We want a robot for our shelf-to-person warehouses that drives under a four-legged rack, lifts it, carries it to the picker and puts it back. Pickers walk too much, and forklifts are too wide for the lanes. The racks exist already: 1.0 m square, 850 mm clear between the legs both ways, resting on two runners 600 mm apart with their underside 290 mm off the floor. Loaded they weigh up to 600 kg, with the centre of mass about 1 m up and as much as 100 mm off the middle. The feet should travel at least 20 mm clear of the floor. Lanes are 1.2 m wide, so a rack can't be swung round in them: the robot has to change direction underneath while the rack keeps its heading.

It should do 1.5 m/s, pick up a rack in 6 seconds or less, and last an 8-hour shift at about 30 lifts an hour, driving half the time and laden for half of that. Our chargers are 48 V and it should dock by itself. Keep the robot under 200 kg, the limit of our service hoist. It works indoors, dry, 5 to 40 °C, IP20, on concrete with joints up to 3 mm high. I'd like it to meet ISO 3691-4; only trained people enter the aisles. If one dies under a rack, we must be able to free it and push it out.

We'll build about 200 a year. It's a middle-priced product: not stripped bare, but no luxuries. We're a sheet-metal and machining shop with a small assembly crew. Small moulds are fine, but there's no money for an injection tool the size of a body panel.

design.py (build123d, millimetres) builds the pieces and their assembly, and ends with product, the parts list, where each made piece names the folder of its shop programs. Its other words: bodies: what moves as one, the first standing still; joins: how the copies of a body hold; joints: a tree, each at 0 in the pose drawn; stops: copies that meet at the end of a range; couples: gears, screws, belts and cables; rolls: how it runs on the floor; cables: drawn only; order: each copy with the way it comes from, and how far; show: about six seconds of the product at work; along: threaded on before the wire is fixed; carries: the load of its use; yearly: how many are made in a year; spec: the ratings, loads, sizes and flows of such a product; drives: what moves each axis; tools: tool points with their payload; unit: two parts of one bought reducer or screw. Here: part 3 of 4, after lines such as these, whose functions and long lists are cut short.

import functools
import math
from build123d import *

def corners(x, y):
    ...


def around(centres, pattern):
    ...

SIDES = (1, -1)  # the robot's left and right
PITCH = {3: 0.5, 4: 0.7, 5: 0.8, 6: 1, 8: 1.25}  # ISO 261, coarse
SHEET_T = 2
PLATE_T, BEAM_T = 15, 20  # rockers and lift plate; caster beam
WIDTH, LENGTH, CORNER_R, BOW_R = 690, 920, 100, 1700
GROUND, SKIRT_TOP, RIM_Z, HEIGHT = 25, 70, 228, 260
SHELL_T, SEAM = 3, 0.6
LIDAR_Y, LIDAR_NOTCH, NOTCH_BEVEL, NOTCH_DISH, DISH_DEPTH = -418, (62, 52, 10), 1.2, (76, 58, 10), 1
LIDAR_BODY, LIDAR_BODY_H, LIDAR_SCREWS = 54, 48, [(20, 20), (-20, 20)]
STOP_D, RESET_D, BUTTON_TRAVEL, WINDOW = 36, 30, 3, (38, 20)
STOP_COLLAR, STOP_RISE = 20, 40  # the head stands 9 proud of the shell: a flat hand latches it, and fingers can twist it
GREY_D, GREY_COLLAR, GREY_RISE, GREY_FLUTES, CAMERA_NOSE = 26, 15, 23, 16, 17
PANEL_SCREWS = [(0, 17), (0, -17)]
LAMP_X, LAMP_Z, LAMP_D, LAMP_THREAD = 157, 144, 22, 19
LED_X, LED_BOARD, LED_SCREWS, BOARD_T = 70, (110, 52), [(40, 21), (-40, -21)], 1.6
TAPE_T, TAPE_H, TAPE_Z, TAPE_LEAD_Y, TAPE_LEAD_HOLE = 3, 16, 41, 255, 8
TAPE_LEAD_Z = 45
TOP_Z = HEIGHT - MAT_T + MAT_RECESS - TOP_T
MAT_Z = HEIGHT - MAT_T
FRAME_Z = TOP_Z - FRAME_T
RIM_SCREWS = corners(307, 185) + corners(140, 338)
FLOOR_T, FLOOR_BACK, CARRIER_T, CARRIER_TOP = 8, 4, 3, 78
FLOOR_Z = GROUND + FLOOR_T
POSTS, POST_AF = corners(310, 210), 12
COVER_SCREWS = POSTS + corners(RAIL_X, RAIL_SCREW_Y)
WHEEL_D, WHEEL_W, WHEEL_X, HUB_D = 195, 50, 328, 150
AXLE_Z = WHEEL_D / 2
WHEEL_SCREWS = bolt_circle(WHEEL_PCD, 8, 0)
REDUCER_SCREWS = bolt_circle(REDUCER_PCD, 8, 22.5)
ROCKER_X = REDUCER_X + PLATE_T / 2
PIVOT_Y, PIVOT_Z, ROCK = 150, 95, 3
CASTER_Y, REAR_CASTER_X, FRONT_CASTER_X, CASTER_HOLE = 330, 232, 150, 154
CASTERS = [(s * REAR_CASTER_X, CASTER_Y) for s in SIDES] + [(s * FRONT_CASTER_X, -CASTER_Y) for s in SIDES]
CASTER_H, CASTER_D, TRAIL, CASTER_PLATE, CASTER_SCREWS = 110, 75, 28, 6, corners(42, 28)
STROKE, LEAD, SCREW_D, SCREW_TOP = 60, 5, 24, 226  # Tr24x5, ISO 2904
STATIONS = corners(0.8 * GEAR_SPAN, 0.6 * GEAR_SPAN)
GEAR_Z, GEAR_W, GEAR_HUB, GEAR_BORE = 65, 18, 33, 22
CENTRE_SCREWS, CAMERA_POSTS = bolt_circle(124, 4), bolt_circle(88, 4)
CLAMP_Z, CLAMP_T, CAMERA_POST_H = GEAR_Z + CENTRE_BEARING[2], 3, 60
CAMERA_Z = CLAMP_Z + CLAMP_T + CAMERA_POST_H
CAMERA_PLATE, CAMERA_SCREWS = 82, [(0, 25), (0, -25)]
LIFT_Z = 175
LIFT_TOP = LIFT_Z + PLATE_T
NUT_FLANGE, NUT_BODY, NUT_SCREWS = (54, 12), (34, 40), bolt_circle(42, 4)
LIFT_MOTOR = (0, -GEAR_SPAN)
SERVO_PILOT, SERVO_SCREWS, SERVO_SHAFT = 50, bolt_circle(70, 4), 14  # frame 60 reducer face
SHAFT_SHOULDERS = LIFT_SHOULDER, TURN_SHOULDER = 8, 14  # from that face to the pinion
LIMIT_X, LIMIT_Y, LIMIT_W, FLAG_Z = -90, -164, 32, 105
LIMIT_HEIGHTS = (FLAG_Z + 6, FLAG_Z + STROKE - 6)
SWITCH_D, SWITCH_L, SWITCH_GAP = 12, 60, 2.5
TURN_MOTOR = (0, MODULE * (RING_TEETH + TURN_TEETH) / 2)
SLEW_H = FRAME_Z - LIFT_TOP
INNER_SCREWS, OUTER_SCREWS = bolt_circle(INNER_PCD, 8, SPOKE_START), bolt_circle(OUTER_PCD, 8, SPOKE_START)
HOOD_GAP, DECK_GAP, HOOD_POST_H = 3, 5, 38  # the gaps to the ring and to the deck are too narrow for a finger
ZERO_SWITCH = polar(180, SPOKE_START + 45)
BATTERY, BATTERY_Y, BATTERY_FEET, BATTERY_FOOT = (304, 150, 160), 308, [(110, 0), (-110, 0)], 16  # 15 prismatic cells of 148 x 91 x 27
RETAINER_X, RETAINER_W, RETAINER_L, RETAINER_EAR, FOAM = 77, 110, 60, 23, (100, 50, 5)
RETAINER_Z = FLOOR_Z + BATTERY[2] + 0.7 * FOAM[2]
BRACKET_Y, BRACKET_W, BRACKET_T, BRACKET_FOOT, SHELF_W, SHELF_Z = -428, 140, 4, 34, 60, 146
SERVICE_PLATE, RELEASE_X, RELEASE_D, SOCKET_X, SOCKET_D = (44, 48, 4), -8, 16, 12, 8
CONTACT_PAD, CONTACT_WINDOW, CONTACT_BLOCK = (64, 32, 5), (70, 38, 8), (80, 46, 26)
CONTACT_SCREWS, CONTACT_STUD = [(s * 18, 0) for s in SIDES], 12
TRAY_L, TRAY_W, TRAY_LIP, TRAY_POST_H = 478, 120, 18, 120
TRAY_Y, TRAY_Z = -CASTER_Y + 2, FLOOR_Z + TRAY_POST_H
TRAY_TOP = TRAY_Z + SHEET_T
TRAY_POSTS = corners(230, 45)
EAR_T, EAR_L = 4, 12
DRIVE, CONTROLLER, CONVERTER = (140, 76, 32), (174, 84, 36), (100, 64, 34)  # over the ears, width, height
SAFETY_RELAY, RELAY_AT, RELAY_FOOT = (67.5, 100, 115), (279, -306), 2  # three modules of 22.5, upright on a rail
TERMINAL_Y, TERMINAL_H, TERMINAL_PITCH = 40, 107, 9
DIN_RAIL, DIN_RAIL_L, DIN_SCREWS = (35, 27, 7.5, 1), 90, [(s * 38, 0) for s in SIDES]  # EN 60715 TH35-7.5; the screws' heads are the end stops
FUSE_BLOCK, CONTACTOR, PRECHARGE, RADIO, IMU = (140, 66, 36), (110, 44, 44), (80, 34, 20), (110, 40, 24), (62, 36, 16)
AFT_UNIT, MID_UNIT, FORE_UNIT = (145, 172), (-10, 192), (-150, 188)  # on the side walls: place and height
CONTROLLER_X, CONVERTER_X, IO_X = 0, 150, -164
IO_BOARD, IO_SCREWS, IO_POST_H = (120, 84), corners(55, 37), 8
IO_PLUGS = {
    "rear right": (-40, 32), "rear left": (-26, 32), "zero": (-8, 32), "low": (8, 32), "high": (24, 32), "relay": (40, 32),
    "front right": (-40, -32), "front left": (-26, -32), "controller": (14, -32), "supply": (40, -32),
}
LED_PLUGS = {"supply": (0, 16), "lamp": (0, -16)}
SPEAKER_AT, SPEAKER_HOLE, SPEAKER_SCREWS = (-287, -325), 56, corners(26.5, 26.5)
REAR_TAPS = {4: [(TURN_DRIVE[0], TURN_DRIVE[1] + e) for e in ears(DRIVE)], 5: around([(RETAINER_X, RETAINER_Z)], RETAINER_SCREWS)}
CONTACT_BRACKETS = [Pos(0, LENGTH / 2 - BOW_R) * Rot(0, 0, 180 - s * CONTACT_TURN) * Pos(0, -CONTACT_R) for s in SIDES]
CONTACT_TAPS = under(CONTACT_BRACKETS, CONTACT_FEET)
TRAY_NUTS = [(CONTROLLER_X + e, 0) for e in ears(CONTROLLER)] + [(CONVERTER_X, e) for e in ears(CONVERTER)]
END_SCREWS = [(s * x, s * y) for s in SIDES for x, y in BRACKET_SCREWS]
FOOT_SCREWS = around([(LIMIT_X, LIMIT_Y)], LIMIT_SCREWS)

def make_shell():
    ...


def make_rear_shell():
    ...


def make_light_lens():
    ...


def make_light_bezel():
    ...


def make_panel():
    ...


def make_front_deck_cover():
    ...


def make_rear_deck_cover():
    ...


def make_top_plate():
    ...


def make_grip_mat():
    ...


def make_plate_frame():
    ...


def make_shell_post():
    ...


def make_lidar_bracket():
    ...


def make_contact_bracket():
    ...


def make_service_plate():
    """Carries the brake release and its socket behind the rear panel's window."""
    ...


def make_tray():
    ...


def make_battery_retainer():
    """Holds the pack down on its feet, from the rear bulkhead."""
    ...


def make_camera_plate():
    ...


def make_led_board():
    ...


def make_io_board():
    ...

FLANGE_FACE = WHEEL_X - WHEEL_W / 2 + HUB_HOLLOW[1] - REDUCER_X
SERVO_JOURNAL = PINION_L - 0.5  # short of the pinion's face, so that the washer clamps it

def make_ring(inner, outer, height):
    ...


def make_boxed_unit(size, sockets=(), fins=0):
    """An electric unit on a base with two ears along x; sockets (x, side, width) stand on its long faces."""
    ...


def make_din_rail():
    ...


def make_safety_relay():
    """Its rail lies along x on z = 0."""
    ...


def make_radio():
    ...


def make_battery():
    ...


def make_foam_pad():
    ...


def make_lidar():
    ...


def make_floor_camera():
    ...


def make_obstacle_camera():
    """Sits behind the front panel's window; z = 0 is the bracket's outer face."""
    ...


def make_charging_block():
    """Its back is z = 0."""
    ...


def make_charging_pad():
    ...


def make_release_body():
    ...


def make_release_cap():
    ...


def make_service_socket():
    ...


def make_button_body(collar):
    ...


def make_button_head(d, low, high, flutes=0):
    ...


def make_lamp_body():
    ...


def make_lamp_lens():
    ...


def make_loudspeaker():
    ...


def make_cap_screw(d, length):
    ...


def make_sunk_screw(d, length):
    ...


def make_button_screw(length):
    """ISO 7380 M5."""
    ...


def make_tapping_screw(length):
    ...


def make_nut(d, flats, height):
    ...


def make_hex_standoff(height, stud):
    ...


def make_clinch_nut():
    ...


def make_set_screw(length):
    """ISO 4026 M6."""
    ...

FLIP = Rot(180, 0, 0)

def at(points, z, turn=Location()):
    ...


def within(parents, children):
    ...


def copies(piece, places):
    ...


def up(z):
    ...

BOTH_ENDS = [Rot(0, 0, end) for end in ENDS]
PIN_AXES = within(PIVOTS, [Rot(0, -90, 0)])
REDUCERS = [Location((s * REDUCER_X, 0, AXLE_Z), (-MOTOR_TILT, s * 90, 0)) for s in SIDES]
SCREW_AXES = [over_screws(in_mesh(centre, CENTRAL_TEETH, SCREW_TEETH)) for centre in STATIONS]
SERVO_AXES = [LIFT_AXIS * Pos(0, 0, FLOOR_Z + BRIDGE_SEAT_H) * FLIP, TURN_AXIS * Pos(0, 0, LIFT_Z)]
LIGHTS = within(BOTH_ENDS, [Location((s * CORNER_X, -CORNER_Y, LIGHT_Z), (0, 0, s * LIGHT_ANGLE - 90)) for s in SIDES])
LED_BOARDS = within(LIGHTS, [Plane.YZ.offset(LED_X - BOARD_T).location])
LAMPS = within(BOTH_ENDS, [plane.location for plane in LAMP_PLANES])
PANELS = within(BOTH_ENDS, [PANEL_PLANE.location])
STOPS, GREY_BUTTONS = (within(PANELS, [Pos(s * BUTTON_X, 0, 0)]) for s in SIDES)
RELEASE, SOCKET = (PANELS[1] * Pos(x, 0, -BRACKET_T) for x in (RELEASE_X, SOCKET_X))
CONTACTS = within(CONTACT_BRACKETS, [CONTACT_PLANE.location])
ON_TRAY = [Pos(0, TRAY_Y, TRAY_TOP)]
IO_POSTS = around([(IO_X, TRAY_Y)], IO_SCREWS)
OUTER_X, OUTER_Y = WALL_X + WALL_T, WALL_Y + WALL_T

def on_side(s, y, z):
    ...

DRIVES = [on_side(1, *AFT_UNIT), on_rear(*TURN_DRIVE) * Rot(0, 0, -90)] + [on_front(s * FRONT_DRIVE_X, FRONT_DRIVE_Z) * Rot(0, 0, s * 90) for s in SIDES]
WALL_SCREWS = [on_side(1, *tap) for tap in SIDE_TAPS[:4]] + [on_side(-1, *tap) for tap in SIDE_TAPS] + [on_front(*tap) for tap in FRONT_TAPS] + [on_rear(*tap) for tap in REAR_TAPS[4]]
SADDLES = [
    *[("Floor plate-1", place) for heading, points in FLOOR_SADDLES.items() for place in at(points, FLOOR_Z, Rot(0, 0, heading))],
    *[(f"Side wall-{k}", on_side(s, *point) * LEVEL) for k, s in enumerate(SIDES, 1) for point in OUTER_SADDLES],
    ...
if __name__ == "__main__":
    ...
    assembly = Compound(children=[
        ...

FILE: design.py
        Pos(0, 0, FRAME_Z) * make_plate_frame(),  # Plate frame-1
        Pos(*ZERO_SWITCH, FRAME_Z) * FLIP * make_button_screw(10),  # Zero target screw-1
        *copies(make_sunk_screw(8, 35), at(OUTER_SCREWS, MAT_Z)),  # Frame screw
        Pos(0, 0, TOP_Z) * make_top_plate(),  # Top plate-1
        *copies(make_sunk_screw(6, 20), at(RIM_SCREWS, FRAME_Z, FLIP)),  # Rim screw
        Pos(0, 0, MAT_Z) * make_grip_mat(),  # Grip mat-1

        *copies(make_hex_standoff(CAMERA_POST_H, 12), at(CAMERA_POSTS, CLAMP_Z + CLAMP_T)),  # Camera standoff
        Pos(0, 0, CAMERA_Z) * make_camera_plate(),  # Camera plate-1
        *copies(make_cap_screw(5, 10), at(CAMERA_POSTS, CAMERA_Z + SHEET_T)),  # Camera plate screw
        Pos(0, 0, CAMERA_Z) * make_floor_camera(),  # Floor camera-1
        Location((0, 0, CAMERA_Z + SHEET_T), (0, 0, 90)) * make_boxed_unit(IMU, [(0, 1, 14)]),  # Inertial sensor-1
        *copies(make_cap_screw(4, 16), at(CAMERA_SCREWS, CAMERA_Z + SHEET_T + EAR_T)),  # Camera screw
        Pos(0, BATTERY_Y, FLOOR_Z) * make_battery(),  # Battery-1
        Pos(RETAINER_X, OUTER_Y, RETAINER_Z) * make_battery_retainer(),  # Battery retainer-1
        Pos(RETAINER_X, OUTER_Y + RETAINER_L - FOAM[1] / 2, RETAINER_Z) * make_foam_pad(),  # Foam pad-1
        *copies(make_cap_screw(5, 10), at(FOOT_SCREWS, FLOOR_Z + SHEET_T) + [Location((x, OUTER_Y + SHEET_T, z), (-90, 0, 0)) for x, z in REAR_TAPS[5]]),  # Bracket screw
        *copies(make_boxed_unit(DRIVE, [(-40, -1, 20), (0, -1, 52), (40, -1, 20)], fins=10), DRIVES),  # Servo drive
        on_side(1, *FORE_UNIT) * make_radio(),  # Radio-1
        on_side(-1, *AFT_UNIT) * make_boxed_unit(FUSE_BLOCK, [(-26, -1, 58)]),  # Fuse block-1
        on_side(-1, *FORE_UNIT) * make_boxed_unit(CONTACTOR),  # Contactor-1
        on_side(-1, *MID_UNIT) * make_boxed_unit(PRECHARGE, fins=5),  # Precharge unit-1
        *copies(make_cap_screw(4, 10), within(WALL_SCREWS, up(EAR_T))),  # Wall screw
        Pos(*SPEAKER_AT, FLOOR_Z) * make_loudspeaker(),  # Loudspeaker-1
        *copies(make_cap_screw(4, 10), at(around([SPEAKER_AT], SPEAKER_SCREWS), FLOOR_Z + EAR_T)),  # Speaker screw
        Pos(*RELAY_AT, FLOOR_Z) * make_din_rail(),  # DIN rail-1
        *copies(make_cap_screw(4, 10), at(around([RELAY_AT], DIN_SCREWS), FLOOR_Z + DIN_RAIL[3])),  # DIN rail screw
        Pos(*RELAY_AT, FLOOR_Z) * make_safety_relay(),  # Safety relay-1
        *copies(make_hex_standoff(TRAY_POST_H, 8), at(around([(0, TRAY_Y)], TRAY_POSTS), FLOOR_Z)),  # Tray standoff

        Pos(0, TRAY_Y, TRAY_Z) * make_tray(),  # Tray-1
        *copies(make_cap_screw(5, 10), within(ON_TRAY, at(TRAY_POSTS, 0))),  # Tray screw
        *copies(make_clinch_nut(), within(ON_TRAY, at(TRAY_NUTS, -SHEET_T, FLIP))),  # Clinch nut
        Pos(CONTROLLER_X, TRAY_Y, TRAY_TOP) * make_boxed_unit(CONTROLLER, [(0, 1, 136), (0, -1, 136)], fins=14),  # Controller-1
        Location((CONVERTER_X, TRAY_Y, TRAY_TOP), (0, 0, 90)) * make_boxed_unit(CONVERTER, [(0, -1, 56), (0, 1, 56)], fins=7),  # Converter-1
        *copies(make_cap_screw(4, 10), within(ON_TRAY, at(TRAY_NUTS, EAR_T))),  # Unit screw
        *copies(make_ring(3, 4.2, IO_POST_H), at(IO_POSTS, TRAY_Z)),  # Board standoff
        Pos(IO_X, TRAY_Y, TRAY_Z + IO_POST_H) * make_io_board(),  # IO board-1
        *copies(make_cap_screw(3, 6), at(IO_POSTS, TRAY_Z + IO_POST_H + BOARD_T)),  # Board screw

        *copies(make_lidar_bracket(), BOTH_ENDS),  # Lidar bracket
        *copies(make_cap_screw(5, 12), at(END_SCREWS, FLOOR_Z + BRACKET_T)),  # Lidar bracket screw
        *copies(make_lidar(), within(BOTH_ENDS, [Pos(0, LIDAR_Y, SHELF_Z)])),  # Lidar
        *copies(make_cap_screw(4, 12), within(BOTH_ENDS, at(around([(0, LIDAR_Y)], LIDAR_SCREWS), SHELF_Z - BRACKET_T, FLIP))),  # Lidar screw
        *copies(make_panel(), BOTH_ENDS),  # Panel
        PANELS[0] * make_obstacle_camera(),  # Obstacle camera-1
        PANELS[1] * Pos(0, 0, -BRACKET_T - EAR_T) * make_service_plate(),  # Service plate-1
        RELEASE * make_release_body(),  # Brake release body-1
        RELEASE * make_release_cap(),  # Brake release cap-1
        RELEASE * Pos(0, 0, -EAR_T - 3) * make_nut(RELEASE_D, 19, 3),  # Release nut-1
        SOCKET * make_service_socket(),  # Service socket-1
        SOCKET * Pos(0, 0, -EAR_T - 2) * make_nut(SOCKET_D, 10, 2),  # Socket nut-1
        *copies(make_contact_bracket(), CONTACT_BRACKETS),  # Contact bracket
        *copies(make_cap_screw(5, 12), at(CONTACT_TAPS, FLOOR_Z + BRACKET_T)),  # Contact bracket screw
        *copies(make_charging_block(), CONTACTS),  # Charging block
        *copies(make_cap_screw(4, 12), within(CONTACTS, at(CONTACT_SCREWS, -BRACKET_T, FLIP))),  # Charging block screw
        *copies(make_charging_pad(), within(CONTACTS, up(CONTACT_BLOCK[2]))),  # Charging pad
        *copies(make_tapping_screw(16), within(PANELS, at(PANEL_SCREWS, -BRACKET_T - EAR_T, FLIP))),  # Panel screw
        *copies(make_button_body(STOP_COLLAR), STOPS),  # Emergency stop body
        *copies(make_button_head(STOP_D, STOP_COLLAR + BUTTON_TRAVEL, STOP_RISE), STOPS),  # Emergency stop head
        GREY_BUTTONS[0] * make_button_body(GREY_COLLAR),  # Reset button body-1
        GREY_BUTTONS[0] * make_button_head(GREY_D, GREY_COLLAR + BUTTON_TRAVEL, GREY_RISE, GREY_FLUTES),  # Reset button cap-1
        GREY_BUTTONS[1] * make_button_body(GREY_COLLAR),  # Power switch body-1
        GREY_BUTTONS[1] * make_button_head(GREY_D, GREY_COLLAR + BUTTON_TRAVEL, GREY_RISE, GREY_FLUTES),  # Power switch cap-1
        *copies(make_nut(22, 26, 5), within(STOPS + GREY_BUTTONS, up(-BRACKET_T - 5))),  # Button nut
        *copies(make_shell_post(), at(POSTS, FLOOR_Z)),  # Shell post
        *copies(make_set_screw(20), at(POSTS, GROUND + 20)),  # Post stud
        BOTH_ENDS[0] * make_shell(),  # Shell-1
        BOTH_ENDS[1] * make_rear_shell(),  # Rear shell-1
        *copies(make_light_bezel(), LIGHTS),  # Light bezel
        *copies(make_light_lens(), LIGHTS),  # Light lens
        *copies(make_led_board(), LED_BOARDS),  # LED board
        *copies(make_tapping_screw(9.5), within(LED_BOARDS, at(LED_SCREWS, 0, FLIP))),  # LED board screw
        *copies(make_lamp_body(), LAMPS),  # Lamp
        *copies(make_lamp_lens(), LAMPS),  # Lamp lens
        *copies(make_nut(LAMP_THREAD, 22, 3), within(LAMPS, up(-SHELL_T - 3.05))),  # Lamp nut
        Pos(0, 0, RIM_Z) * make_front_deck_cover(),  # Front deck cover-1
        Pos(0, 0, RIM_Z) * make_rear_deck_cover(),  # Rear deck cover-1
        *copies(make_button_screw(12), at(COVER_SCREWS, RIM_Z + SHEET_T)),  # Cover screw
    ])


# Wiring

BEND = 3.3  # radius over diameter
PLUG_H = 7
RED, BLACK, ORANGE, GREEN, VIOLET, BLUE, GREY, YELLOW = (f"{colour} plastic" for colour in ("#c0281e", "#18181a", "#e8731a", "#2f8f46", "#6b3fa0", "#2a62b8", "#85878c", "#e8c21c"))


def laid(d, body, way):
    """Points and headings along straight runs with round corners."""
    points = [Vector(point) for point in way]
    runs = [(b - a).normalized() for a, b in zip(points, points[1:])]
    through = [(points[0], runs[0])]
    for corner, before, after in zip(points[1:], runs, runs[1:]):
        reach = BEND * d * math.tan(math.radians(before.get_angle(after)) / 2)
        through += [(corner - before * reach, before), (corner + after * reach, after)]
    through.append((points[-1], runs[-1]))
    through = [through[0], *(b for a, b in zip(through, through[1:]) if (b[0] - a[0]).dot(b[1]) > 0.4)]
    return [[body, [round(v, 2) for v in point], [round(v, 4) for v in run]] for point, run in through]


def cable(d, finish, *way):
    return {"d": d, "finish": finish, "through": laid(d, "chassis", way)}


def looped(d, finish, body, moving, fixed):
    """A flexible cable with a run on a moving body and one on the chassis; between them it hangs in a free loop."""
    return {"d": d, "finish": finish, "through": laid(d, body, moving) + laid(d, "chassis", fixed)}


def on(place, x, y, z):
    return (place * Pos(x, y, z)).position


def drive_plug(k, x):
    return on(DRIVES[k - 1], x, -DRIVE[1] / 2 - 4, 15)


def wheel_plug(k, y, above=0):
    return on(REDUCERS[k - 1], -SIDES[k - 1] * (11 + above), y, 7)


def io_plug(name):
    return on(Pos(IO_X, TRAY_Y, TRAY_Z + IO_POST_H), *IO_PLUGS[name], BOARD_T + PLUG_H)


def led_plug(k, name, behind=0):
    return on(LED_BOARDS[k - 1], *LED_PLUGS[name], -PLUG_H - behind)


def controller_plug(x, side):
    return CONTROLLER_X + x, TRAY_Y + side * (CONTROLLER[1] / 2 + 4), TRAY_TOP + 20


def from_relay(row, k, z):
    """Up to z from the k-th of the seven leads' terminals in the front (-1) or rear (1) row."""
    x, y = RELAY_AT[0] + (k - 4) * TERMINAL_PITCH, RELAY_AT[1] + row * TERMINAL_Y
    return (x, y, FLOOR_Z + TERMINAL_H), (x, y, z)


def converter_plug(side, y, z=172):
    return CONVERTER_X + side * (CONVERTER[1] / 2 + 4), y, z


def from_fuse(y):
    """From a branch fuse through the side wall's window onto the floor plate."""
    return (-217, y, 135), (-217, y, 62), (-175, y, 62), (-145, y, 40)


def to_light(k):
    behind = led_plug(k, "supply", 15)
    return (behind.X, behind.Y, 192), behind, led_plug(k, "supply")


CABLES = [
    # Battery plus and minus to the fuse block
    *[cable(7, colour, (-146, y, 199), (x, y, 199), (x, 203, 199)) for colour, x, y in ((RED, -214, 270), (BLACK, -227, 284))],
    # Main fuse to the contactor, and back to the branch fuses
    *[cable(7, RED, (-228, 87, z), (-228, -107, z)) for z in (196, 180)],
    # Precharge unit across the contactor's main terminals, and its coil
    *[cable(3, colour, (-212, -38, z), (-212, -107, z)) for colour, z in ((RED, 200), (RED, 184), (YELLOW, 192))],
    # Supply of the lift drive
    cable(8, BLACK, *from_fuse(185), (135, 185, 40), (170, 185, 62), (214, 185, 62), (214, 105, 62), drive_plug(1, -40)),
    # Supply of the turntable drive
    cable(8, BLACK, *from_fuse(196), (60, 196, 40), (60, 200, 145), drive_plug(2, -40)),
    # Supply of the left wheel drive
    cable(8, BLACK, *from_fuse(175), (80, 175, 40), (80, -155, 40), (135, -155, 40), (174, -190, 40), (174, -190, 102), (174, -246, 102), drive_plug(3, -40)),
    # Supply of the right wheel drive
    cable(8, BLACK, *from_fuse(165), (-80, 165, 40), (-80, -155, 40), (-135, -155, 40), (-174, -190, 40), (-174, -190, 182), (-174, -246, 182), drive_plug(4, -40)),
    # Supply of the converter
    cable(5, BLACK, (-220, 150, 135), (-220, 150, 94), (-186, 150, 94), (-186, 115, 94), (-185, 115, 150), (-185, -220, 150),
          (170, -220, 150), (170, -220, 110), (170, -260, 110), (225, -260, 110), (225, -260, 182), (225, -306, 172), converter_plug(1, -306)),
    # Power switch to the BMS
    cable(3, GREY, on(GREY_BUTTONS[1], -10, 0, -28), (66, 400, 104), (66, 400, 68), (10, 400, 68), (10, 388, 68)),
    # Charging plus
    cable(4, RED, on(CONTACTS[0], 0, 0, -CONTACT_STUD), (132, 395, 104), (132, 395, 59), (90, 403, 59), (-52, 403, 59), (-52, 388, 59)),
    # Charging minus
    cable(4, BLACK, on(CONTACTS[1], 0, 0, -CONTACT_STUD), (-132, 395, 104), (-132, 395, 59), (-100, 403, 59), (-64, 403, 59), (-64, 388, 59)),
    # Left wheel motor and brake
    looped(10, ORANGE, "left rocker", [wheel_plug(1, -185), (290, -185, 182), (262, -203, 182)], [(196, -240, 182), (178, -246, 182), drive_plug(3, 40)]),
    # Left wheel encoder
    looped(5, GREEN, "left rocker", [wheel_plug(1, -225), (290, -225, 165), (274, -235, 165)], [(195, -250, 157), (180, -246, 157), drive_plug(3, 15)]),
    # Right wheel motor and brake
    looped(10, ORANGE, "right rocker", [wheel_plug(2, -185), wheel_plug(2, -185, 22)], [(-190, -246, 136), (-190, -246, 102), drive_plug(4, 40)]),
    # Right wheel encoder
    looped(5, GREEN, "right rocker", [wheel_plug(2, -225), (-290, -225, 168), (-275, -238, 168)], [(-200, -260, 168), (-168, -256, 168), (-168, -250, 127),
          drive_plug(4, 15)]),
    # Lift motor and brake
    cable(8, ORANGE, (135, -207, 126), (135, -207, 99), (184, -150, 99), (184, 140, 99), (214, 185, 99), drive_plug(1, 40)),
    # Lift encoder
    cable(5, GREEN, (163, -207, 126), (163, -207, 92), (160, -180, 92), (184, -150, 92), (184, 150, 92), (214, 160, 92), drive_plug(1, 15)),
    # Turntable motor and brake; this and the next two hang in U loops whose moving ends go from 30 below their fixed ends to 30 above
    looped(8, ORANGE, "lift", [(-135, 207, 122), (-135, 207, 88)], [(-67, 219, 118), (-67, 219, 162), (30, 219, 162), (30, 219, 65), drive_plug(2, 40)]),
    # Turntable encoder
    looped(5, GREEN, "lift", [(-165, 207, 122), (-165, 207, 92)], [(-59, 217, 122), (-59, 217, 152), (20, 217, 152), (20, 207, 85), drive_plug(2, 20)]),
    # Zero switch of the turntable
    looped(3, GREY, "lift", [(*ZERO_SWITCH, 171), (*ZERO_SWITCH, 131), (35, 201, 131), (-121, 201, 131), (-121, 201, 88)], [(-74, 217, 118), (-74, 217, 160),
          (-95, 222, 160), (-190, 222, 160), (-190, -210, 160), (-172, -230, 160), (-172, -245, 160), (-172, -245, 200),
          (-172, -296, 200), io_plug("zero")]),
    # 24 V to the IO board
    cable(5, BLACK, converter_plug(-1, -346), (95, -346, 172), (80, -352, 197), (-124, -360, 197), io_plug("supply")),
    # 24 V to the safety relay
    cable(5, BLACK, *from_relay(-1, 1, 168), converter_plug(1, -346, 168)),
    # 24 V and CAN between IO board and controller
    cable(5, VIOLET, io_plug("controller"), (-150, -360, 193), (-150, -395, 193), (-110, -395, 193), (-90, -395, 175), (-60, -395, 175), controller_plug(-60, -1)),
    # State of the safety relay
    cable(4, GREY, *from_relay(-1, 2, 199), (225, -296, 199), (-124, -296, 199), io_plug("relay")),
    # CAN to the left wheel drive
    cable(4, VIOLET, controller_plug(25, 1), (25, -246, 175), (25, -246, 130), (25, -275, 130), (130, -275, 130), (145, -275, 122), (165, -275, 122), (165, -246, 122),
          drive_plug(3, -20)),
    # CAN on to the turntable drive
    cable(4, VIOLET, drive_plug(3, -8), (180, -246, 134), (180, -246, 105), (180, -220, 105), (188, -205, 105), (188, -185, 105), (188, -185, 150), (188, 135, 150),
          (188, 155, 125), (188, 180, 125), (80, 180, 125), (80, 210, 125), drive_plug(2, -20)),
    # CAN on to the lift drive
    cable(4, VIOLET, drive_plug(2, 10), (70, 210, 95), (70, 187, 95), (70, 168, 110), (70, 145, 110), (214, 145, 110), drive_plug(1, 0)),
    # CAN to the right wheel drive
    cable(4, VIOLET, controller_plug(-25, 1), (-25, -265, 175), (-70, -265, 175), (-85, -275, 175), (-165, -275, 175), (-165, -246, 175), (-165, -246, 142), drive_plug(4, 0)),
    # Safety cable to the left wheel drive
    cable(4, YELLOW, *from_relay(1, 1, 158), (232, -252, 158), (205, -256, 145), (165, -246, 145), drive_plug(3, 3)),
    # Safety cable to the right wheel drive
    cable(4, YELLOW, *from_relay(1, 2, 164), (240, -274, 164), (205, -274, 160), (-165, -274, 160), (-165, -246, 160), drive_plug(4, -18)),
    # Safety cable to the turntable drive
    cable(4, YELLOW, *from_relay(1, 3, 170), (240, -254, 170), (178, -256, 166), (178, -215, 165), (188, -200, 165),
          (188, -105, 165), (188, -95, 160), (188, 180, 160), (188, 180, 115), (80, 180, 115), (80, 210, 115), drive_plug(2, -10)),
    # Safety cable on to the lift drive
    cable(4, YELLOW, drive_plug(2, 0), (80, 210, 105), (80, 160, 110), (214, 160, 110), (214, 130, 110), drive_plug(1, -15)),
    # Coils of contactor and precharge unit, and the mirror contact
    cable(4, YELLOW, *from_relay(1, 4, 207), (230, -275, 213), (-165, -275, 213), (-180, -275, 200), (-203, -275, 200), (-203, -222, 200), (-215, -205, 200), (-215, -193, 200)),
    # Front lidar: its two field outputs, and the four lines that choose its field
    cable(5, YELLOW, *from_relay(-1, 3, 175), (235, -410, 175), (31, -410, 175)),
    # Rear lidar, likewise
    cable(5, YELLOW, *from_relay(1, 6, 213), (208, -225, 213), (208, 355, 213), (208, 355, 175), (208, 410, 175), (31, 410, 175)),
    # Front stop button
    cable(4, YELLOW, *from_relay(-1, 4, 182), (235, -400, 182), (115, -400, 182), (90, -400, 132), (42, -400, 132), on(STOPS[0], 0, 10, -28)),
    # Rear stop button
    cable(4, YELLOW, *from_relay(1, 5, 213), (-208, -266, 213), (-208, 350, 213), (-208, 350, 168), (-208, 400, 168), (-42, 400, 168), on(STOPS[1], 0, 10, -28)),
    # Reset button
    cable(3, YELLOW, *from_relay(-1, 5, 187), (235, -396, 187), (105, -396, 187), (80, -396, 128), (-42, -396, 128), on(GREY_BUTTONS[0], 0, 10, -32)),
    # Front tape switch
    cable(3, YELLOW, *from_relay(-1, 7, 162), (320, -310, 162), (320, -255, 162), (320, -255, 45), (WIDTH / 2 - FLOOR_BACK, -TAPE_LEAD_Y, TAPE_LEAD_Z)),
    # Rear tape switch
    cable(3, YELLOW, *from_relay(-1, 6, 205), (203, -300, 205), (203, -232, 213), (203, 240, 213), (203, 240, 45), (300, 240, 45), (320, 255, 45),
          (WIDTH / 2 - FLOOR_BACK, TAPE_LEAD_Y, TAPE_LEAD_Z)),
    # Brake release, in series: service socket, rear stop button, power switch, release button, and on to the front
    cable(3, BLACK, on(SOCKET, 0, -3.5, -13), (-12, 411, 80), (-42, 411, 80), on(STOPS[1], 0, -10, -17)),
    cable(3, BLACK, on(STOPS[1], 0, -10, -30), (-42, 398, 80), (42, 398, 80), on(GREY_BUTTONS[1], 0, -10, -30)),
    cable(3, BLACK, on(GREY_BUTTONS[1], 0, -10, -20), (42, 408, 80), (8, 408, 80), on(RELEASE, 0, -7, -16)),
    cable(4, YELLOW, *from_relay(1, 7, 213), (213, -215, 213), (213, 270, 213), (208, 295, 207), (208, 335, 207), (208, 335, 168), (208, 404, 168),
          (100, 404, 168), (70, 404, 132), (8, 404, 132), on(RELEASE, 0, 7, -20)),
    # Inertial sensor
    cable(4, VIOLET, controller_plug(-10, 1), (-10, -270, 175), (-10, -255, 186), (-10, -208, 186), (-40, -208, 186), (-40, -208, 152), (-40, 0, 152), (-22, 0, 152)),
    # Floor camera
    cable(4, BLUE, controller_plug(10, 1), (10, -270, 175), (10, -255, 192), (10, -208, 192), (-45, -208, 192), (-45, -208, 152), (-45, -80, 152), (-45, -50, 125),
          (-45, 0, 125), (-23, 0, 125)),
    # Front lidar
    cable(4, BLUE, controller_plug(-50, -1), (-50, -410, 175), (-31, -410, 175)),
    # Rear lidar
    cable(4, BLUE, controller_plug(-40, 1), (-40, -265, 175), (-40, -265, 205), (-203, -265, 205), (-203, -210, 213), (-203, 230, 213), (-195, 255, 210), (-195, 360, 210),
          (-195, 360, 175), (-195, 410, 175), (-31, 410, 175)),
    # Obstacle camera
    cable(4, BLUE, controller_plug(-35, -1), (-35, -406, 175), (-35, -406, 134), (-8, -406, 134), on(PANELS[0], -8, 12, -22)),
    # Radio
    cable(4, BLUE, controller_plug(40, 1), (40, -260, 175), (40, -260, 210), (175, -260, 210), (188, -260, 200), (215, -260, 200), (215, -193, 200)),
    # Loudspeaker
    cable(3, GREY, controller_plug(-66, -1), (-66, -385, 175), (-250, -385, 175), (-275, -325, 175), (-275, -325, 66)),
    # Lower lift switch
    cable(3, GREY, (LIMIT_X, -199.5, LIMIT_HEIGHTS[0]), (-90, -215, 111), (-150, -215, 111), (-150, -235, 111), (-150, -235, 200), (-150, -270, 200), (-156, -280, 200),
          (-156, -296, 200), io_plug("low")),
    # Upper lift switch
    cable(3, GREY, (LIMIT_X, -199.5, LIMIT_HEIGHTS[1]), (-90, -220, 159), (-90, -220, 190), (-160, -220, 190), (-160, -280, 190), (-160, -280, 215), (-140, -280, 215),
          (-140, -280, 200), (-140, -296, 180), io_plug("high")),
    # Front left light
    cable(4, GREY, io_plug("front left"), (-190, -360, 200), (-140, -345, 203), (225, -345, 203), *to_light(1)),
    # Front right light
    cable(4, GREY, io_plug("front right"), (-204, -360, 190), *to_light(2)),
    # Rear right light
    cable(4, GREY, io_plug("rear right"), (-204, -296, 205), (-204, -265, 205), (-213, -250, 205), (-213, -225, 205), (-213, -210, 213), (-213, 260, 213), *to_light(3)),
    # Rear left light
    cable(4, GREY, io_plug("rear left"), (-190, -296, 195), (-190, -266, 195), (-50, -266, 195), (-30, -285, 195), (220, -285, 195), (220, -235, 195), (220, -215, 213),
          (220, 260, 213), *to_light(4)),
    # From each light to its lamp
    *[cable(4, GREY, led_plug(k, "lamp"), led_plug(k, "lamp", 15), (*corner, 123), on(lamp, 0, 0, -42), on(lamp, 0, 0, -26))
      for k, (corner, lamp) in enumerate(zip(corners(255, -402), LAMPS), 1)],
]

# Product


def some(piece, first, last):
    return [f"{piece}-{k}" for k in range(first, last + 1)]


def each(piece, count):
    return some(piece, 1, count)


def share(piece, k, count):
    """The k-th lot of count copies."""
    return some(piece, count * (k - 1) + 1, count * k)


def made(folder, material, finish, **more):
    return {"folder": folder, "material": material, "finish": finish, **more}


def bought(name, material, finish, grams, **more):
    return {"bought": name, "material": material, "finish": finish, "grams": grams, **more}


def threads(d, z0, z1, places=((0, 0),), male=False, pitch=None):
    return [{"male": male, "d": d, "pitch": pitch or PITCH[d], "from": [x, y, z0], "to": [x, y, z1]} for x, y in places]


def shaft_thread(shoulder):
    return threads(5, shoulder + SERVO_JOURNAL, shoulder + SERVO_JOURNAL - 12)


def put(names, way=None, travel=260):
    step = {"put": [names] if isinstance(names, str) else names}
    return step | {"from": list(way), "travel": travel} if way is not None else step


def group(name, *steps):
    return {"group": name, "steps": list(steps)}


def outward(place, sign=1):
    return [round(sign * v, 6) for v in place.z_axis.direction]


def hinge(name, on, point, axis, **more):
    return {"name": name, "type": "hinge", "on": on, "moves": name, "at": list(point), "axis": list(axis), **more}


ABOVE, BELOW, FRONT, REAR, ACROSS = (0, 0, 1), (0, 0, -1), (0, -1, 0), (0, 1, 0), (1, 0, 0)
HANDS = [(1, "left", 1), (2, "right", -1)]
FOUR = range(1, 5)
SHELLS = ["Shell-1", "Rear shell-1"]
CASTER_CARRIERS = ["left rocker", "right rocker", "caster beam", "caster beam"]
STEEL, ALLOY, SHEET, FRAME_PAINT = "mild steel S235", "aluminium 6061-T6", "steel DC01", "#3c4046 paint"
WHEEL_UNIT = "AGV servo gearmotor 44 N m, 48 V 750 W 3000 rpm, frame 80, with safety encoder, brake slipping at 0.7 to 1.0 N m for stops of 400 J, and right-angle planetary gearbox 20:1, flange output on taper roller bearings"
LIFT_UNIT = "servo gearmotor 23 N m, 48 V 400 W 3000 rpm, frame 60, with multiturn absolute encoder, brake 1.3 N m and right-angle planetary gearbox 20:1"
TURN_UNIT = "servo gearmotor 25 N m, 48 V 400 W 3000 rpm, frame 60, with multiturn absolute encoder, brake 1.3 N m and right-angle planetary gearbox 30:1"
SCREW_UNIT = "trapezoidal lead screw Tr24x5 with machined end, 16 mm hexagon and bronze flange nut"
SLEWING_UNIT = "four-point contact slewing bearing 180 x 292 x 46, static axial rating 150 kN, sealed, external gear module 2, 144 teeth"
CASTER_UNIT = "AGV twin-wheel swivel castor 75, polyurethane, plate 104 x 78, 300 kg"
FOOT_UNIT, CENTRE_UNIT = "double-row angular contact ball bearing 3204-2RS, 20 x 47 x 20.6", "thin-section ball bearing 61820-2RS C3, 100 x 125 x 13"
STOP_UNIT, RESET_UNIT = "emergency stop button 22 mm, short body, 36 mm head, twist release, 3 NC", "push button 22 mm, short body, projecting, momentary, 1 NO"
POWER_UNIT = "push button switch 22 mm, short body, projecting, latching, 1 NO + 1 NC"
RELEASE_UNIT = "push button 16 mm, momentary, spring return, 2 NO, 24 V DC 3 A"
LAMP_UNIT, CHARGING_UNIT = "panel indicator lamp 19 mm, LED, 24 V DC, white", "charging contact plate 64 x 32 on an insulating block, 1 pole, 60 V 50 A"
GROMMET_STRIP = "grommet strip for 6 mm panels, EPDM, cut to length"
LIFTED = ["Lift plate-1", *each("Lead nut", 4), *each("Lift plate screw", 16), *each("Guide rod", 2), *each("Rod screw", 2), "Limit flag-1", *each("Flag screw", 2),
          "Turn gearmotor-1", *each("Turn motor screw", 4), "Slewing ring inner-1", *each("Slewing screw", 8), "Proximity switch-3", "Switch nut-5",
          "Lift hood-1", *each("Hood standoff", 4), *each("Hood screw", 4), *each("Ring dowel", 2), f"Wire saddle-{len(SADDLES)}"]
TURNED = ["Slewing ring gear-1", "Plate frame-1", "Top plate-1", "Grip mat-1", "Zero target screw-1", *each("Frame screw", 8), *each("Rim screw", 8), *some("Ring dowel", 3, 4)]
TURN_SHAFT = ["Turn motor shaft-1", "Turn pinion-1", "Pinion key-2", "Pinion washer-2", "Pinion screw, thread lock-2"]


def caster_steps(k):
    return [put([f"Caster plate-{k}", f"Caster fork-{k}", f"Caster wheel-{k}"], BELOW), put(share("Caster screw, thread lock", k, 4), BELOW)]


def bush_steps(k):
    return [put(name, outward(PIN_AXES[k - 1], s), 40) for name, s in zip(share("Pivot bush", k, 2), SIDES)]


def pin_steps(k):
    return [put(f"Pivot pin-{k}", outward(PIN_AXES[k - 1], -1), 150), put(f"Pin circlip-{k}", outward(PIN_AXES[k - 1]), 15), put(f"Pin set screw-{k}", ABOVE)]


def rocker_steps(k, hand, s):
    return [
        group(f"{hand} rocker", put(f"Rocker arm-{k}"), put(f"Pivot boss-{k}", ACROSS), put(f"Caster pad-{k}", BELOW), *bush_steps(k), *caster_steps(k),
              put([f"Drive gearmotor-{k}", f"Drive flange-{k}"], (-s, 0, 0)), put(share("Reducer screw", k, 8), (s, 0, 0))),
        {"put": [f"@{hand} rocker"], "path": [[0, 0, 66], [s * 12, 0, 0], [0, 0, 18], [s * 260, 0, 0]]},
        *pin_steps(k),
    ]


def wheel_steps(k, hand, s):
    return [group(f"{hand} wheel", put(f"Wheel hub-{k}"), put(f"Tyre-{k}", (s, 0, 0))), put(f"@{hand} wheel", (s, 0, 0)), put(share("Wheel screw", k, 8), (s, 0, 0))]


def guide_steps(k):
    return [group(f"guide {k}", put(f"Guide column-{k}"), put(f"Guide bush-{k}", ABOVE), put(f"Guide rod-{k}", BELOW)), put(f"@guide {k}", ABOVE)]


def station_steps(k):
    # Built on the bench: a tube through the housing backs the inner ring while the journal is pressed in.
    # The nuts are brought to one height as the gears go into mesh, 0.1 a tooth; threads and teeth are greased.
    return [
        group(f"screw {k}", put([f"Lead screw-{k}", f"Lead nut-{k}"]), put(f"Gear key-{k}", SCREW_AXES[k - 1].x_axis.direction, 40), put(f"Screw gear-{k}", BELOW)),
        group(f"station {k}", put(f"Bearing housing-{k}"), put([f"Foot bearing outer-{k}", f"Foot bearing inner-{k}"], ABOVE), put(f"Bore circlip-{k}", ABOVE),
              put(f"@screw {k}", ABOVE), put(f"Shaft circlip-{k}", BELOW, 20)),
        put(f"@station {k}", ABOVE),
        put(share("Flange screw", k, 4), ABOVE),
    ]


def pinion_steps(k, pinion, way):
    key = {"put": [f"Pinion key-{k}"], "path": [list(SERVO_AXES[k - 1].x_axis.direction * 8), [100 * v for v in way]]}
    return [key, put(pinion, way), put(f"Pinion washer-{k}", way), put(f"Pinion screw, thread lock-{k}", way)]


def saddle_steps(*hosts):
    return [put(f"Wire saddle-{k}", outward(place), 8) for k, (host, place) in enumerate(SADDLES, 1) if host.startswith(hosts)]


def service_steps():
    return [put("Service plate-1"), put(["Brake release body-1", "Brake release cap-1"], REAR), put("Service socket-1", REAR), put(["Release nut-1", "Socket nut-1"], FRONT)]


def contact_steps(k):
    return [
        group(f"contact {k}", put(f"Contact bracket-{k}"), put([f"Charging block-{k}", f"Charging pad-{k}"], outward(CONTACTS[k - 1])), put(share("Charging block screw", k, 2), outward(CONTACTS[k - 1], -1))),
        put(f"@contact {k}", ABOVE),
        put(share("Contact bracket screw", k, 2), ABOVE),
    ]


def end_steps(k, window_unit, button):
    out, back = outward(PANELS[k - 1]), outward(PANELS[k - 1], -1)
    return [
        group(f"end {k}", put(f"Lidar bracket-{k}"), put(f"Lidar-{k}", ABOVE), put(share("Lidar screw", k, 2), BELOW), put(f"Panel-{k}", out), put(window_unit, back), put(share("Panel screw", k, 2), back),
              put([f"Emergency stop body-{k}", f"Emergency stop head-{k}"], out), put([f"{button} body-1", f"{button} cap-1"], out), put([f"Button nut-{k}", f"Button nut-{k + 2}"], back)),
        put(f"@end {k}", ABOVE),
        put(share("Lidar bracket screw", k, 2), ABOVE),
    ]


def shell_steps(k):
    steps = [put(SHELLS[k - 1])]
    for n in (2 * k - 1, 2 * k):
        out, back = outward(LED_BOARDS[n - 1]), outward(LED_BOARDS[n - 1], -1)
        steps += [put(f"Light bezel-{n}", back, 100), put(f"Light lens-{n}", out, 100), put(f"LED board-{n}", back, 100), put(share("LED board screw", n, 2), back, 100)]
        steps += [put([f"Lamp-{n}", f"Lamp lens-{n}"], outward(LAMPS[n - 1]), 60), put(f"Lamp nut-{n}", outward(LAMPS[n - 1], -1), 60)]
    return [group(f"shell {k}", *steps), put(f"@shell {k}", ABOVE)]


product = {
    "name": "Rack lifting warehouse robot",
    "yearly": 200,
    "pieces": {
        "Floor plate": made("floor_plate", STEEL, FRAME_PAINT),
        "Side wall": made("side_wall", STEEL, FRAME_PAINT),
        "Front bulkhead": made("front_bulkhead", STEEL, FRAME_PAINT),
        "Rear bulkhead": made("rear_bulkhead", STEEL, FRAME_PAINT),
        "Gusset": made("gusset", STEEL, FRAME_PAINT),
        "Top rail": made("top_rail", STEEL, FRAME_PAINT),
        "Cross rail": made("cross_rail", STEEL, FRAME_PAINT),
        "Outrigger": made("outrigger", STEEL, FRAME_PAINT),
        "Seat rib": made("seat_rib", STEEL, FRAME_PAINT),
        "Bumper carrier": made("bumper_carrier", STEEL, FRAME_PAINT),
        "Bumper cushion": made("bumper_cushion", "foam", "black rubber"),  # open-cell polyurethane, 15 kPa at 40%
        "Bumper": made("bumper", "rubber EPDM", "black rubber"),
        "Pivot seat": made("pivot_seat", ALLOY, "aluminium"),
        "Pivot pin": made("pivot_pin", "alloy steel 42CrMo4", "blackened steel"),
        "Pivot boss": made("pivot_boss", STEEL, FRAME_PAINT),
        "Rocker arm": made("rocker_arm", STEEL, FRAME_PAINT),
        "Caster beam": made("caster_beam", STEEL, FRAME_PAINT),
        "Caster pad": made("caster_pad", STEEL, FRAME_PAINT),
        "Wheel hub": made("wheel_hub", ALLOY, "#222222 paint"),
        "Tyre": made("tyre", "TPU", "black rubber"),  # polyurethane of 92 Shore A
        "Bearing housing": made("bearing_housing", ALLOY, "aluminium"),
        "Centre hub": made("centre_hub", ALLOY, "aluminium"),
        "Clamp ring": made("clamp_ring", STEEL, "zinc steel"),
        "Guide column": made("guide_column", ALLOY, "aluminium"),
        "Guide rod": made("guide_rod", "steel C45", "chrome"),
        "Screw gear": made("screw_gear", "steel C45", "blackened steel"),
        "Central gear": made("central_gear", "steel C45", "blackened steel"),
        "Lift pinion": made("lift_pinion", "steel C45", "blackened steel"),
        "Turn pinion": made("turn_pinion", "alloy steel 42CrMo4", "blackened steel"),
        "Motor bridge": made("motor_bridge", ALLOY, "aluminium"),
        "Lift plate": made("lift_plate", ALLOY, "aluminium", threads=threads(SWITCH_D, PLATE_T, 0, [ZERO_SWITCH], pitch=1)),
        "Limit flag": made("limit_flag", SHEET, "zinc steel"),
        "Limit bracket": made("limit_bracket", SHEET, "zinc steel"),
        "Lift hood": made("lift_hood", "ABS", "black plastic"),
        "Plate frame": made("plate_frame", ALLOY, "#161618 paint"),
        "Top plate": made("top_plate", ALLOY, "#222224 paint"),
        "Grip mat": made("grip_mat", "rubber NBR", "black rubber"),
        "Camera plate": made("camera_plate", SHEET, "zinc steel"),
        "Battery retainer": made("battery_retainer", SHEET, "zinc steel"),
        "Tray": made("tray", SHEET, "zinc steel"),
        "Lidar bracket": made("lidar_bracket", STEEL, "#161618 paint"),
        "Contact bracket": made("contact_bracket", STEEL, "zinc steel"),
        "Service plate": made("service_plate", STEEL, "#161618 paint"),
        "Panel": made("panel", "PA12", "#36373c paint"),
        "Shell post": made("shell_post", ALLOY, "aluminium"),
        "Shell": made("shell", "ABS", "#e2e1e4 plastic"),
        "Rear shell": made("rear_shell", "ABS", "#e2e1e4 plastic"),
        "Light bezel": made("light_bezel", "ABS", "#c4c3cb plastic"),
        "Light lens": made("light_lens", "acrylic", "#45cdf8 plastic"),
        "Front deck cover": made("front_deck_cover", "aluminium 5052-H32", "#161618 paint"),
        "Rear deck cover": made("rear_deck_cover", "aluminium 5052-H32", "#161618 paint"),
        "LED board": made("led_board", "FR4", "green plastic"),
        "IO board": made("io_board", "FR4", "green plastic"),
        "Drive gearmotor": bought(WHEEL_UNIT, "aluminium", "#26282b paint", 6200, threads=threads(8, 0, -17, REDUCER_SCREWS)),
        "Drive flange": bought(WHEEL_UNIT, "steel", "steel", 1100, threads=threads(6, FLANGE_FACE, FLANGE_FACE - 13, WHEEL_SCREWS)),
        "Lift gearmotor": bought(LIFT_UNIT, "aluminium", "#26282b paint", 3200, threads=threads(5, 0, -13, SERVO_SCREWS)),
        "Lift motor shaft": bought(LIFT_UNIT, "steel", "steel", 100, threads=shaft_thread(LIFT_SHOULDER)),
        "Turn gearmotor": bought(TURN_UNIT, "aluminium", "#26282b paint", 3200, threads=threads(5, 0, -13, SERVO_SCREWS)),
        "Turn motor shaft": bought(TURN_UNIT, "steel", "steel", 100, threads=shaft_thread(TURN_SHOULDER)),
        "Lead screw": bought(SCREW_UNIT, "steel", "steel", 655),
        "Lead nut": bought(SCREW_UNIT, "bronze", "bronze", 320, threads=threads(5, 0, -NUT_FLANGE[1], NUT_SCREWS)),
        "Slewing ring inner": bought(SLEWING_UNIT, "bearing steel", "steel", 4600),
        "Slewing ring gear": bought(SLEWING_UNIT, "bearing steel", "steel", 6200, threads=threads(8, SLEW_H, SLEW_H - 18, OUTER_SCREWS)),
        "Foot bearing outer": bought(FOOT_UNIT, "bearing steel", "steel", 110),
        "Foot bearing inner": bought(FOOT_UNIT, "bearing steel", "steel", 50),
        "Centre bearing outer": bought(CENTRE_UNIT, "bearing steel", "steel", 190),
        "Centre bearing inner": bought(CENTRE_UNIT, "bearing steel", "steel", 120),
        "Pivot bush": bought("flanged composite bush 20 x 23 x 16.5, flange 30", "mild steel strip with sintered bronze and PTFE lining", "tin-plated steel", 16),
        "Guide bush": bought("wrapped composite bush 25 x 28 x 50", "mild steel strip with sintered bronze and PTFE lining", "tin-plated steel", 47),
        "Caster plate": bought(CASTER_UNIT, "steel", "zinc steel", 520),
        "Caster fork": bought(CASTER_UNIT, "steel", "zinc steel", 480),
        "Caster wheel": bought(CASTER_UNIT, "polyurethane on steel", "#b5482a plastic", 500),
        "Battery": bought("LiFePO4 battery pack 48 V 36 Ah, 72 A, 160 A for 5 s, steel case, with BMS protection and thermistor", "steel", "#27476e paint", 16000),
        "Foam pad": bought("self-adhesive EPDM foam tape 50 x 5", "foam", "black rubber", 4),
        "Servo drive": bought("low-voltage servo drive 48 V, 20 A, 60 A peak, CANopen, with two-channel STO, quick-stop input, 24 V logic supply and brake output", "aluminium", "#1d1f22 paint", 400),
        "Controller": bought("mobile robot navigation controller 24 V 20 W, fanless, with Ethernet switch and CAN", "aluminium", "aluminium", 750),
        "Safety relay": bought("configurable modular safety relay 24 V 6 W, PL e: base, I/O and two-axis encoder modules, 16 safe inputs, 8 safe outputs, 6 signal outputs", "PA6", "#e8c21c plastic", 520),
        "DIN rail": bought("DIN rail EN 60715 TH35-7.5, cut to length", "steel", "zinc steel", 33),
        "Converter": bought("DC-DC converter 48 V to 24 V 200 W", "aluminium", "aluminium", 350),
        "Fuse block": bought("fuse block 58 V with 80 A main fuse, four 30 A and one 5 A branch fuses and return bar", "PA6", "black plastic", 220),
        "Contactor": bought("DC contactor 48 V 100 A, 1 pole with mirror contact, coil 24 V with suppressor", "PA6", "grey plastic", 350),
        "Precharge unit": bought("precharge unit 48 V: relay with 24 V coil and 22 ohm 50 W resistor", "aluminium", "aluminium", 80),
        "Radio": bought("Wi-Fi client 24 V 4 W with two antennas", "ABS", "grey plastic", 160),
        "Lidar": bought("2D laser scanner 24 V 4 W, ISO 13849-1 PL b, fields to 4 m, 16 field sets chosen by four inputs, two field outputs, 25 m navigation data by Ethernet", "PC", "#262626 plastic", 220, threads=threads(4, 0, 10, LIDAR_SCREWS)),
        "Floor camera": bought("floor code camera 24 V 4 W with ring light", "aluminium", "black paint", 180, threads=threads(4, 0, -12, CAMERA_SCREWS)),
        "Obstacle camera": bought("time-of-flight obstacle camera 24 V 3 W", "PC", "#060608 plastic", 45),
        "Inertial sensor": bought("six-axis inertial sensor 24 V, CAN", "aluminium", "#b03020 paint", 50),
        "Proximity switch": bought("inductive proximity switch M12x1, 4 mm, PNP, 24 V", "brass", "nickel", 30, threads=threads(SWITCH_D, 0, 6 - SWITCH_L, male=True, pitch=1)),
        "Switch nut": bought("panel nut M12x1", "brass", "nickel", 4, threads=threads(SWITCH_D, 0, 4, pitch=1)),
        "Tape switch": bought("safety tape switch 16 x 3, self-adhesive, with 8.2 kohm end resistor", "rubber", "#e8c21c plastic", 70),
        "Loudspeaker": bought("voice alarm loudspeaker with square flange, 8 ohm, 5 W", "steel", "zinc steel", 140),
        "Charging block": bought(CHARGING_UNIT, "PA6", "black plastic", 80, threads=threads(4, 0, 10, CONTACT_SCREWS)),
        "Charging pad": bought(CHARGING_UNIT, "copper", "copper", 18),
        "Emergency stop body": bought(STOP_UNIT, "PA6", "black plastic", 28, threads=threads(22, 0, -14, male=True, pitch=1.5)),
        "Emergency stop head": bought(STOP_UNIT, "PA6", "#c2302c plastic", 12),
        "Reset button body": bought(RESET_UNIT, "PA6", "black plastic", 24, threads=threads(22, 0, -14, male=True, pitch=1.5)),

        "Reset button cap": bought(RESET_UNIT, "PA6", "#6c6c70 plastic", 4),
        "Power switch body": bought(POWER_UNIT, "PA6", "black plastic", 24, threads=threads(22, 0, -14, male=True, pitch=1.5)),
        "Power switch cap": bought(POWER_UNIT, "PA6", "#6c6c70 plastic", 4),
        "Brake release body": bought(RELEASE_UNIT, "PA6", "black plastic", 9, threads=threads(RELEASE_D, 0, -12, male=True, pitch=1)),
        "Brake release cap": bought(RELEASE_UNIT, "PA6", "#e8c21c plastic", 1),
        "Release nut": bought("panel nut M16x1", "brass", "nickel", 3, threads=threads(RELEASE_D, 0, 3, pitch=1)),
        "Service socket": bought("DC panel socket 5.5 x 2.1 with changeover contact, 24 V 3 A", "brass", "nickel", 5, threads=threads(SOCKET_D, 0, -10, male=True, pitch=0.75)),
        "Socket nut": bought("panel nut M8x0.75", "brass", "nickel", 0.6, threads=threads(SOCKET_D, 0, 2, pitch=0.75)),
        "Button nut": bought("panel nut M22x1.5", "PA6", "grey plastic", 2, threads=threads(22, 0, 5, pitch=1.5)),
        "Lamp": bought(LAMP_UNIT, "brass", "#77777f paint", 22, threads=threads(LAMP_THREAD, 0, -14, male=True, pitch=1)),
        "Lamp lens": bought(LAMP_UNIT, "PC", "#ffffff plastic", 1),
        "Lamp nut": bought("panel nut M19x1", "brass", "nickel", 3, threads=threads(LAMP_THREAD, 0, 3, pitch=1)),
        "Side grommet": bought(GROMMET_STRIP, "rubber EPDM", "black rubber", 6),
        "Front grommet": bought(GROMMET_STRIP, "rubber EPDM", "black rubber", 4),
        "Top grommet": bought(GROMMET_STRIP, "rubber EPDM", "black rubber", 3),
        "Lead grommet": bought("push-in rubber grommet for an 8 mm hole", "rubber EPDM", "black rubber", 0.4),
        "Wire saddle": bought("self-adhesive locking wire saddle 21 x 15", "PA6", "white plastic", 0.9),
        "Pin circlip": bought("shaft circlip DIN 471 20 x 1.2", "spring steel", "blackened steel", 1.3, flexible=True),
        "Shaft circlip": bought("shaft circlip DIN 471 20 x 1.2", "spring steel", "blackened steel", 1.3, flexible=True),
        "Bore circlip": bought("bore circlip DIN 472 47 x 1.75", "spring steel", "blackened steel", 7, flexible=True),
        "Gear key": bought("parallel key DIN 6885 A 6 x 6 x 20", "steel C45", "steel", 5),
        "Pinion key": bought("parallel key DIN 6885 A 5 x 5 x 22", "steel C45", "steel", 4),
        "Pinion washer": bought("extra large washer ISO 7094 M5", "steel", "zinc steel", 3.6),
        "Camera standoff": bought("hexagon standoff M5 x 60, male-female", "steel", "zinc steel", 26, threads=threads(5, 0, -12, male=True) + threads(5, CAMERA_POST_H, CAMERA_POST_H - 12)),
        "Hood standoff": bought("hexagon standoff M5 x 38, male-female", "steel", "zinc steel", 17, threads=threads(5, 0, -10, male=True) + threads(5, HOOD_POST_H, HOOD_POST_H - 12)),
        "Tray standoff": bought("hexagon standoff M5 x 120, male-female", "steel", "zinc steel", 52, threads=threads(5, 0, -8, male=True) + threads(5, TRAY_POST_H, TRAY_POST_H - 12)),
        "Clinch nut": {"bought": "CLINCH M4"},
        "Board standoff": {"bought": "STANDOFF M3x8"},
        # All screws of the running gear, the lift and the turntable are set with medium thread lock.
        **{name: {"bought": size} for size, names in {
            "ISO4762 M3x6": ["Board screw"],
            "ISO4762 M4x10": ["Flag screw", "Wall screw", "Speaker screw", "Unit screw", "DIN rail screw"],
            "ISO4762 M4x12": ["Lidar screw", "Charging block screw"],
            "ISO4762 M4x16": ["Camera screw"],
            "ISO4762 M5x10": ["Pinion screw, thread lock", "Camera plate screw", "Bracket screw", "Tray screw"],
            "ISO4762 M5x12": ["Lidar bracket screw", "Contact bracket screw"],
            "ISO4762 M5x25": ["Lift plate screw", "Turn motor screw"],
            "ISO4762 M6x16": ["Flange screw"],
            "ISO4762 M6x25": ["Wheel screw"],
            "ISO4762 M6x70": ["Floor screw"],
            "ISO4762 M8x16": ["Caster screw, thread lock"],
            "ISO4762 M8x20": ["Rod screw"],
            "ISO4762 M8x25": ["Seat screw", "Reducer screw"],
            "ISO4762 M8x35": ["Slewing screw"],
            "ISO10642 M5x16": ["Lift motor screw"],
            "ISO10642 M6x20": ["Rim screw"],
            "ISO10642 M8x35": ["Frame screw"],
            "ISO7380 M5x10": ["Zero target screw", "Hood screw"],
            "ISO7380 M5x12": ["Cover screw"],
            "ISO4026 M6x10": ["Pin set screw"],
            "ISO4026 M6x20": ["Post stud"],
            "ISO2338 6x16": ["Seat dowel", "Bridge dowel", "Ring dowel"],
            "TAPPING 2.9x9.5": ["LED board screw"],
            "TAPPING 2.9x16": ["Panel screw"],
        }.items() for name in names},
    },
    "bodies": {
        "chassis": ["Floor plate-1"],
        **{f"{hand} rocker": [f"{piece}-{k}" for piece in ("Rocker arm", "Pivot boss", "Caster pad", "Caster plate", "Drive gearmotor")] + share("Pivot bush", k, 2) + share("Caster screw, thread lock", k, 4) + share("Reducer screw", k, 8) for k, hand, s in HANDS},
        **{f"{hand} wheel": [f"Drive flange-{k}", f"Wheel hub-{k}", f"Tyre-{k}", *share("Wheel screw", k, 8)] for k, hand, s in HANDS},
        "caster beam": ["Caster beam-1", "Pivot boss-3", *share("Pivot bush", 3, 2), *some("Caster pad", 3, 4), *some("Caster plate", 3, 4), *some("Caster screw, thread lock", 9, 16)],
        **{f"caster swivel {k}": [f"Caster fork-{k}"] for k in FOUR},
        **{f"caster wheel {k}": [f"Caster wheel-{k}"] for k in FOUR},
        "lift": LIFTED,
        "turntable": TURNED,
        **{f"screw {k}": [f"{piece}-{k}" for piece in ("Lead screw", "Screw gear", "Gear key", "Foot bearing inner", "Shaft circlip")] for k in FOUR},
        "central gear": ["Central gear-1", "Centre bearing outer-1"],
        "lift pinion": ["Lift motor shaft-1", "Lift pinion-1", "Pinion key-1", "Pinion washer-1", "Pinion screw, thread lock-1"],
        "turn pinion": TURN_SHAFT,
        **{f"stop button {k}": [f"Emergency stop head-{k}"] for k in (1, 2)},
        "reset button": ["Reset button cap-1"],
        "power switch": ["Power switch cap-1"],
        "brake release": ["Brake release cap-1"],
    },
    "joins": [
        # stitched MAG fillet welds
        *[[name, "Floor plate-1", "weld"] for name in ["Front bulkhead-1", "Rear bulkhead-1", *each("Side wall", 2), *each("Gusset", 2), *each("Outrigger", 2), *each("Seat rib", 2), *each("Bumper carrier", 2)]],
        *[[name, f"Side wall-{k}", "weld"] for k in (1, 2) for name in ("Front bulkhead-1", "Rear bulkhead-1", f"Top rail-{k}", f"Outrigger-{k}", f"Seat rib-{k}")],
        *[[name, "Front bulkhead-1", "weld"] for name in each("Gusset", 2)],
        *[[name, "Cross rail-1", "weld"] for name in ["Front bulkhead-1", *each("Gusset", 2), *each("Top rail", 2)]],
        *[[name, "Bumper carrier-2", "weld"] for name in each("Outrigger", 2)],
        *[[f"{piece}-{k}", f"Rocker arm-{k}", "weld"] for k in (1, 2) for piece in ("Pivot boss", "Caster pad")],
        *[[name, "Caster beam-1", "weld"] for name in ("Pivot boss-3", "Caster pad-3", "Caster pad-4")],
        *[[name, f"Pivot boss-{k}", "press"] for k in (1, 2, 3) for name in share("Pivot bush", k, 2)],
        *[[f"Guide bush-{k}", f"Guide column-{k}", "press"] for k in (1, 2)],
        *[[f"Foot bearing inner-{k}", f"Lead screw-{k}", "press"] for k in FOUR],
        ["Centre bearing outer-1", "Central gear-1", "press"],
        *[[name, "Floor plate-1", "press"] for name in each("Seat dowel", 6) + each("Bridge dowel", 2)],
        *[[name, host, "press"] for k, host in enumerate(["Slewing ring inner-1", "Slewing ring gear-1"], 1) for name in share("Ring dowel", k, 2)],
        *[[name, "Tray-1", "press"] for name in each("Clinch nut", 4) + each("Board standoff", 4)],  # clinched: the sheet flows into their grooves
        *[[f"Tyre-{k}", f"Wheel hub-{k}", "overmould"] for k in (1, 2)],
        *[[f"Lead grommet-{k}", f"Bumper carrier-{k}", "press"] for k in (1, 2)],
        *[[f"{piece}-{k}", f"Bumper carrier-{k}", "glue"] for k in (1, 2) for piece in ("Bumper", "Tape switch")],
        *[[name, f"Bumper carrier-{k}", "glue"] for k in (1, 2) for name in share("Bumper cushion", k, 2)],
        *[[f"{piece}-{k}", name, "glue"] for k in (1, 2) for piece, name in zip(("Tape switch", "Bumper"), share("Bumper cushion", k, 2))],
        ["Safety relay-1", "DIN rail-1", "snap"],
        *[[name, SHELLS[k - 1], "glue"] for k in (1, 2) for name in share("Light bezel", k, 2)],
        *[[f"Light lens-{k}", f"Light bezel-{k}", "glue"] for k in FOUR],
        *[[f"Lamp lens-{k}", f"Lamp-{k}", "glue"] for k in FOUR],  # comes sealed into the bought lamp
        *[[f"Charging pad-{k}", f"Charging block-{k}", "glue"] for k in (1, 2)],  # comes moulded into the bought block
        *[[f"Wire saddle-{k}", host, "glue"] for k, (host, _) in enumerate(SADDLES, 1)],
        ["Foam pad-1", "Battery retainer-1", "glue"],
        ["Grip mat-1", "Top plate-1", "rests"],
    ],
    "joints": [
        *[hinge(f"{hand} rocker", "chassis", (s * ROCKER_X, PIVOT_Y, PIVOT_Z), ACROSS, range=[-ROCK, ROCK], holds_by="load") for k, hand, s in HANDS],
        *[hinge(f"{hand} wheel", f"{hand} rocker", (s * WHEEL_X, 0, AXLE_Z), ACROSS) for k, hand, s in HANDS],
        hinge("caster beam", "chassis", (0, -CASTER_Y, PIVOT_Z), REAR, range=[-ROCK, ROCK], holds_by="load"),
        *[hinge(f"caster swivel {k}", carrier, (x, y, CASTER_H), ABOVE) for k, carrier, (x, y) in zip(FOUR, CASTER_CARRIERS, CASTERS)],
        *[hinge(f"caster wheel {k}", f"caster swivel {k}", (x, y + TRAIL, CASTER_D / 2), ACROSS) for k, (x, y) in zip(FOUR, CASTERS)],
        {"name": "lift", "type": "slide", "on": "chassis", "moves": "lift", "at": [0, 0, LIFT_Z], "axis": ABOVE, "range": [0, STROKE]},
        hinge("turntable", "lift", (0, 0, FRAME_Z), ABOVE),
        *[hinge(f"screw {k}", "chassis", (*centre, GEAR_Z), ABOVE) for k, centre in zip(FOUR, STATIONS)],
        hinge("central gear", "chassis", (0, 0, GEAR_Z), ABOVE),
        hinge("lift pinion", "chassis", (*LIFT_MOTOR, GEAR_Z), ABOVE),
        hinge("turn pinion", "lift", (*TURN_MOTOR, LIFT_TOP), ABOVE),
        *[{"name": name, "type": "slide", "on": "chassis", "moves": name, "at": list(place.position), "axis": outward(place, -1), "range": [0, BUTTON_TRAVEL]}
          for name, place in zip(("stop button 1", "stop button 2", "reset button", "power switch", "brake release"), [*STOPS, *GREY_BUTTONS, RELEASE])],
    ],
    "stops": [
        # The two switches slow the lift before it meets these.
        {"joint": "lift", "at": 0, "between": ["Lift plate-1", "Guide column-1"]},
        {"joint": "lift", "at": STROKE, "between": ["Guide rod-1", "Guide column-1"]},
        *[{"joint": joint, "at": s * ROCK, "between": [arm, seat]} for joint, arm, seat in zip(CASTER_CARRIERS, [*each("Rocker arm", 2), "Caster beam-1"], each("Pivot seat", 3)) for s in SIDES],
    ],
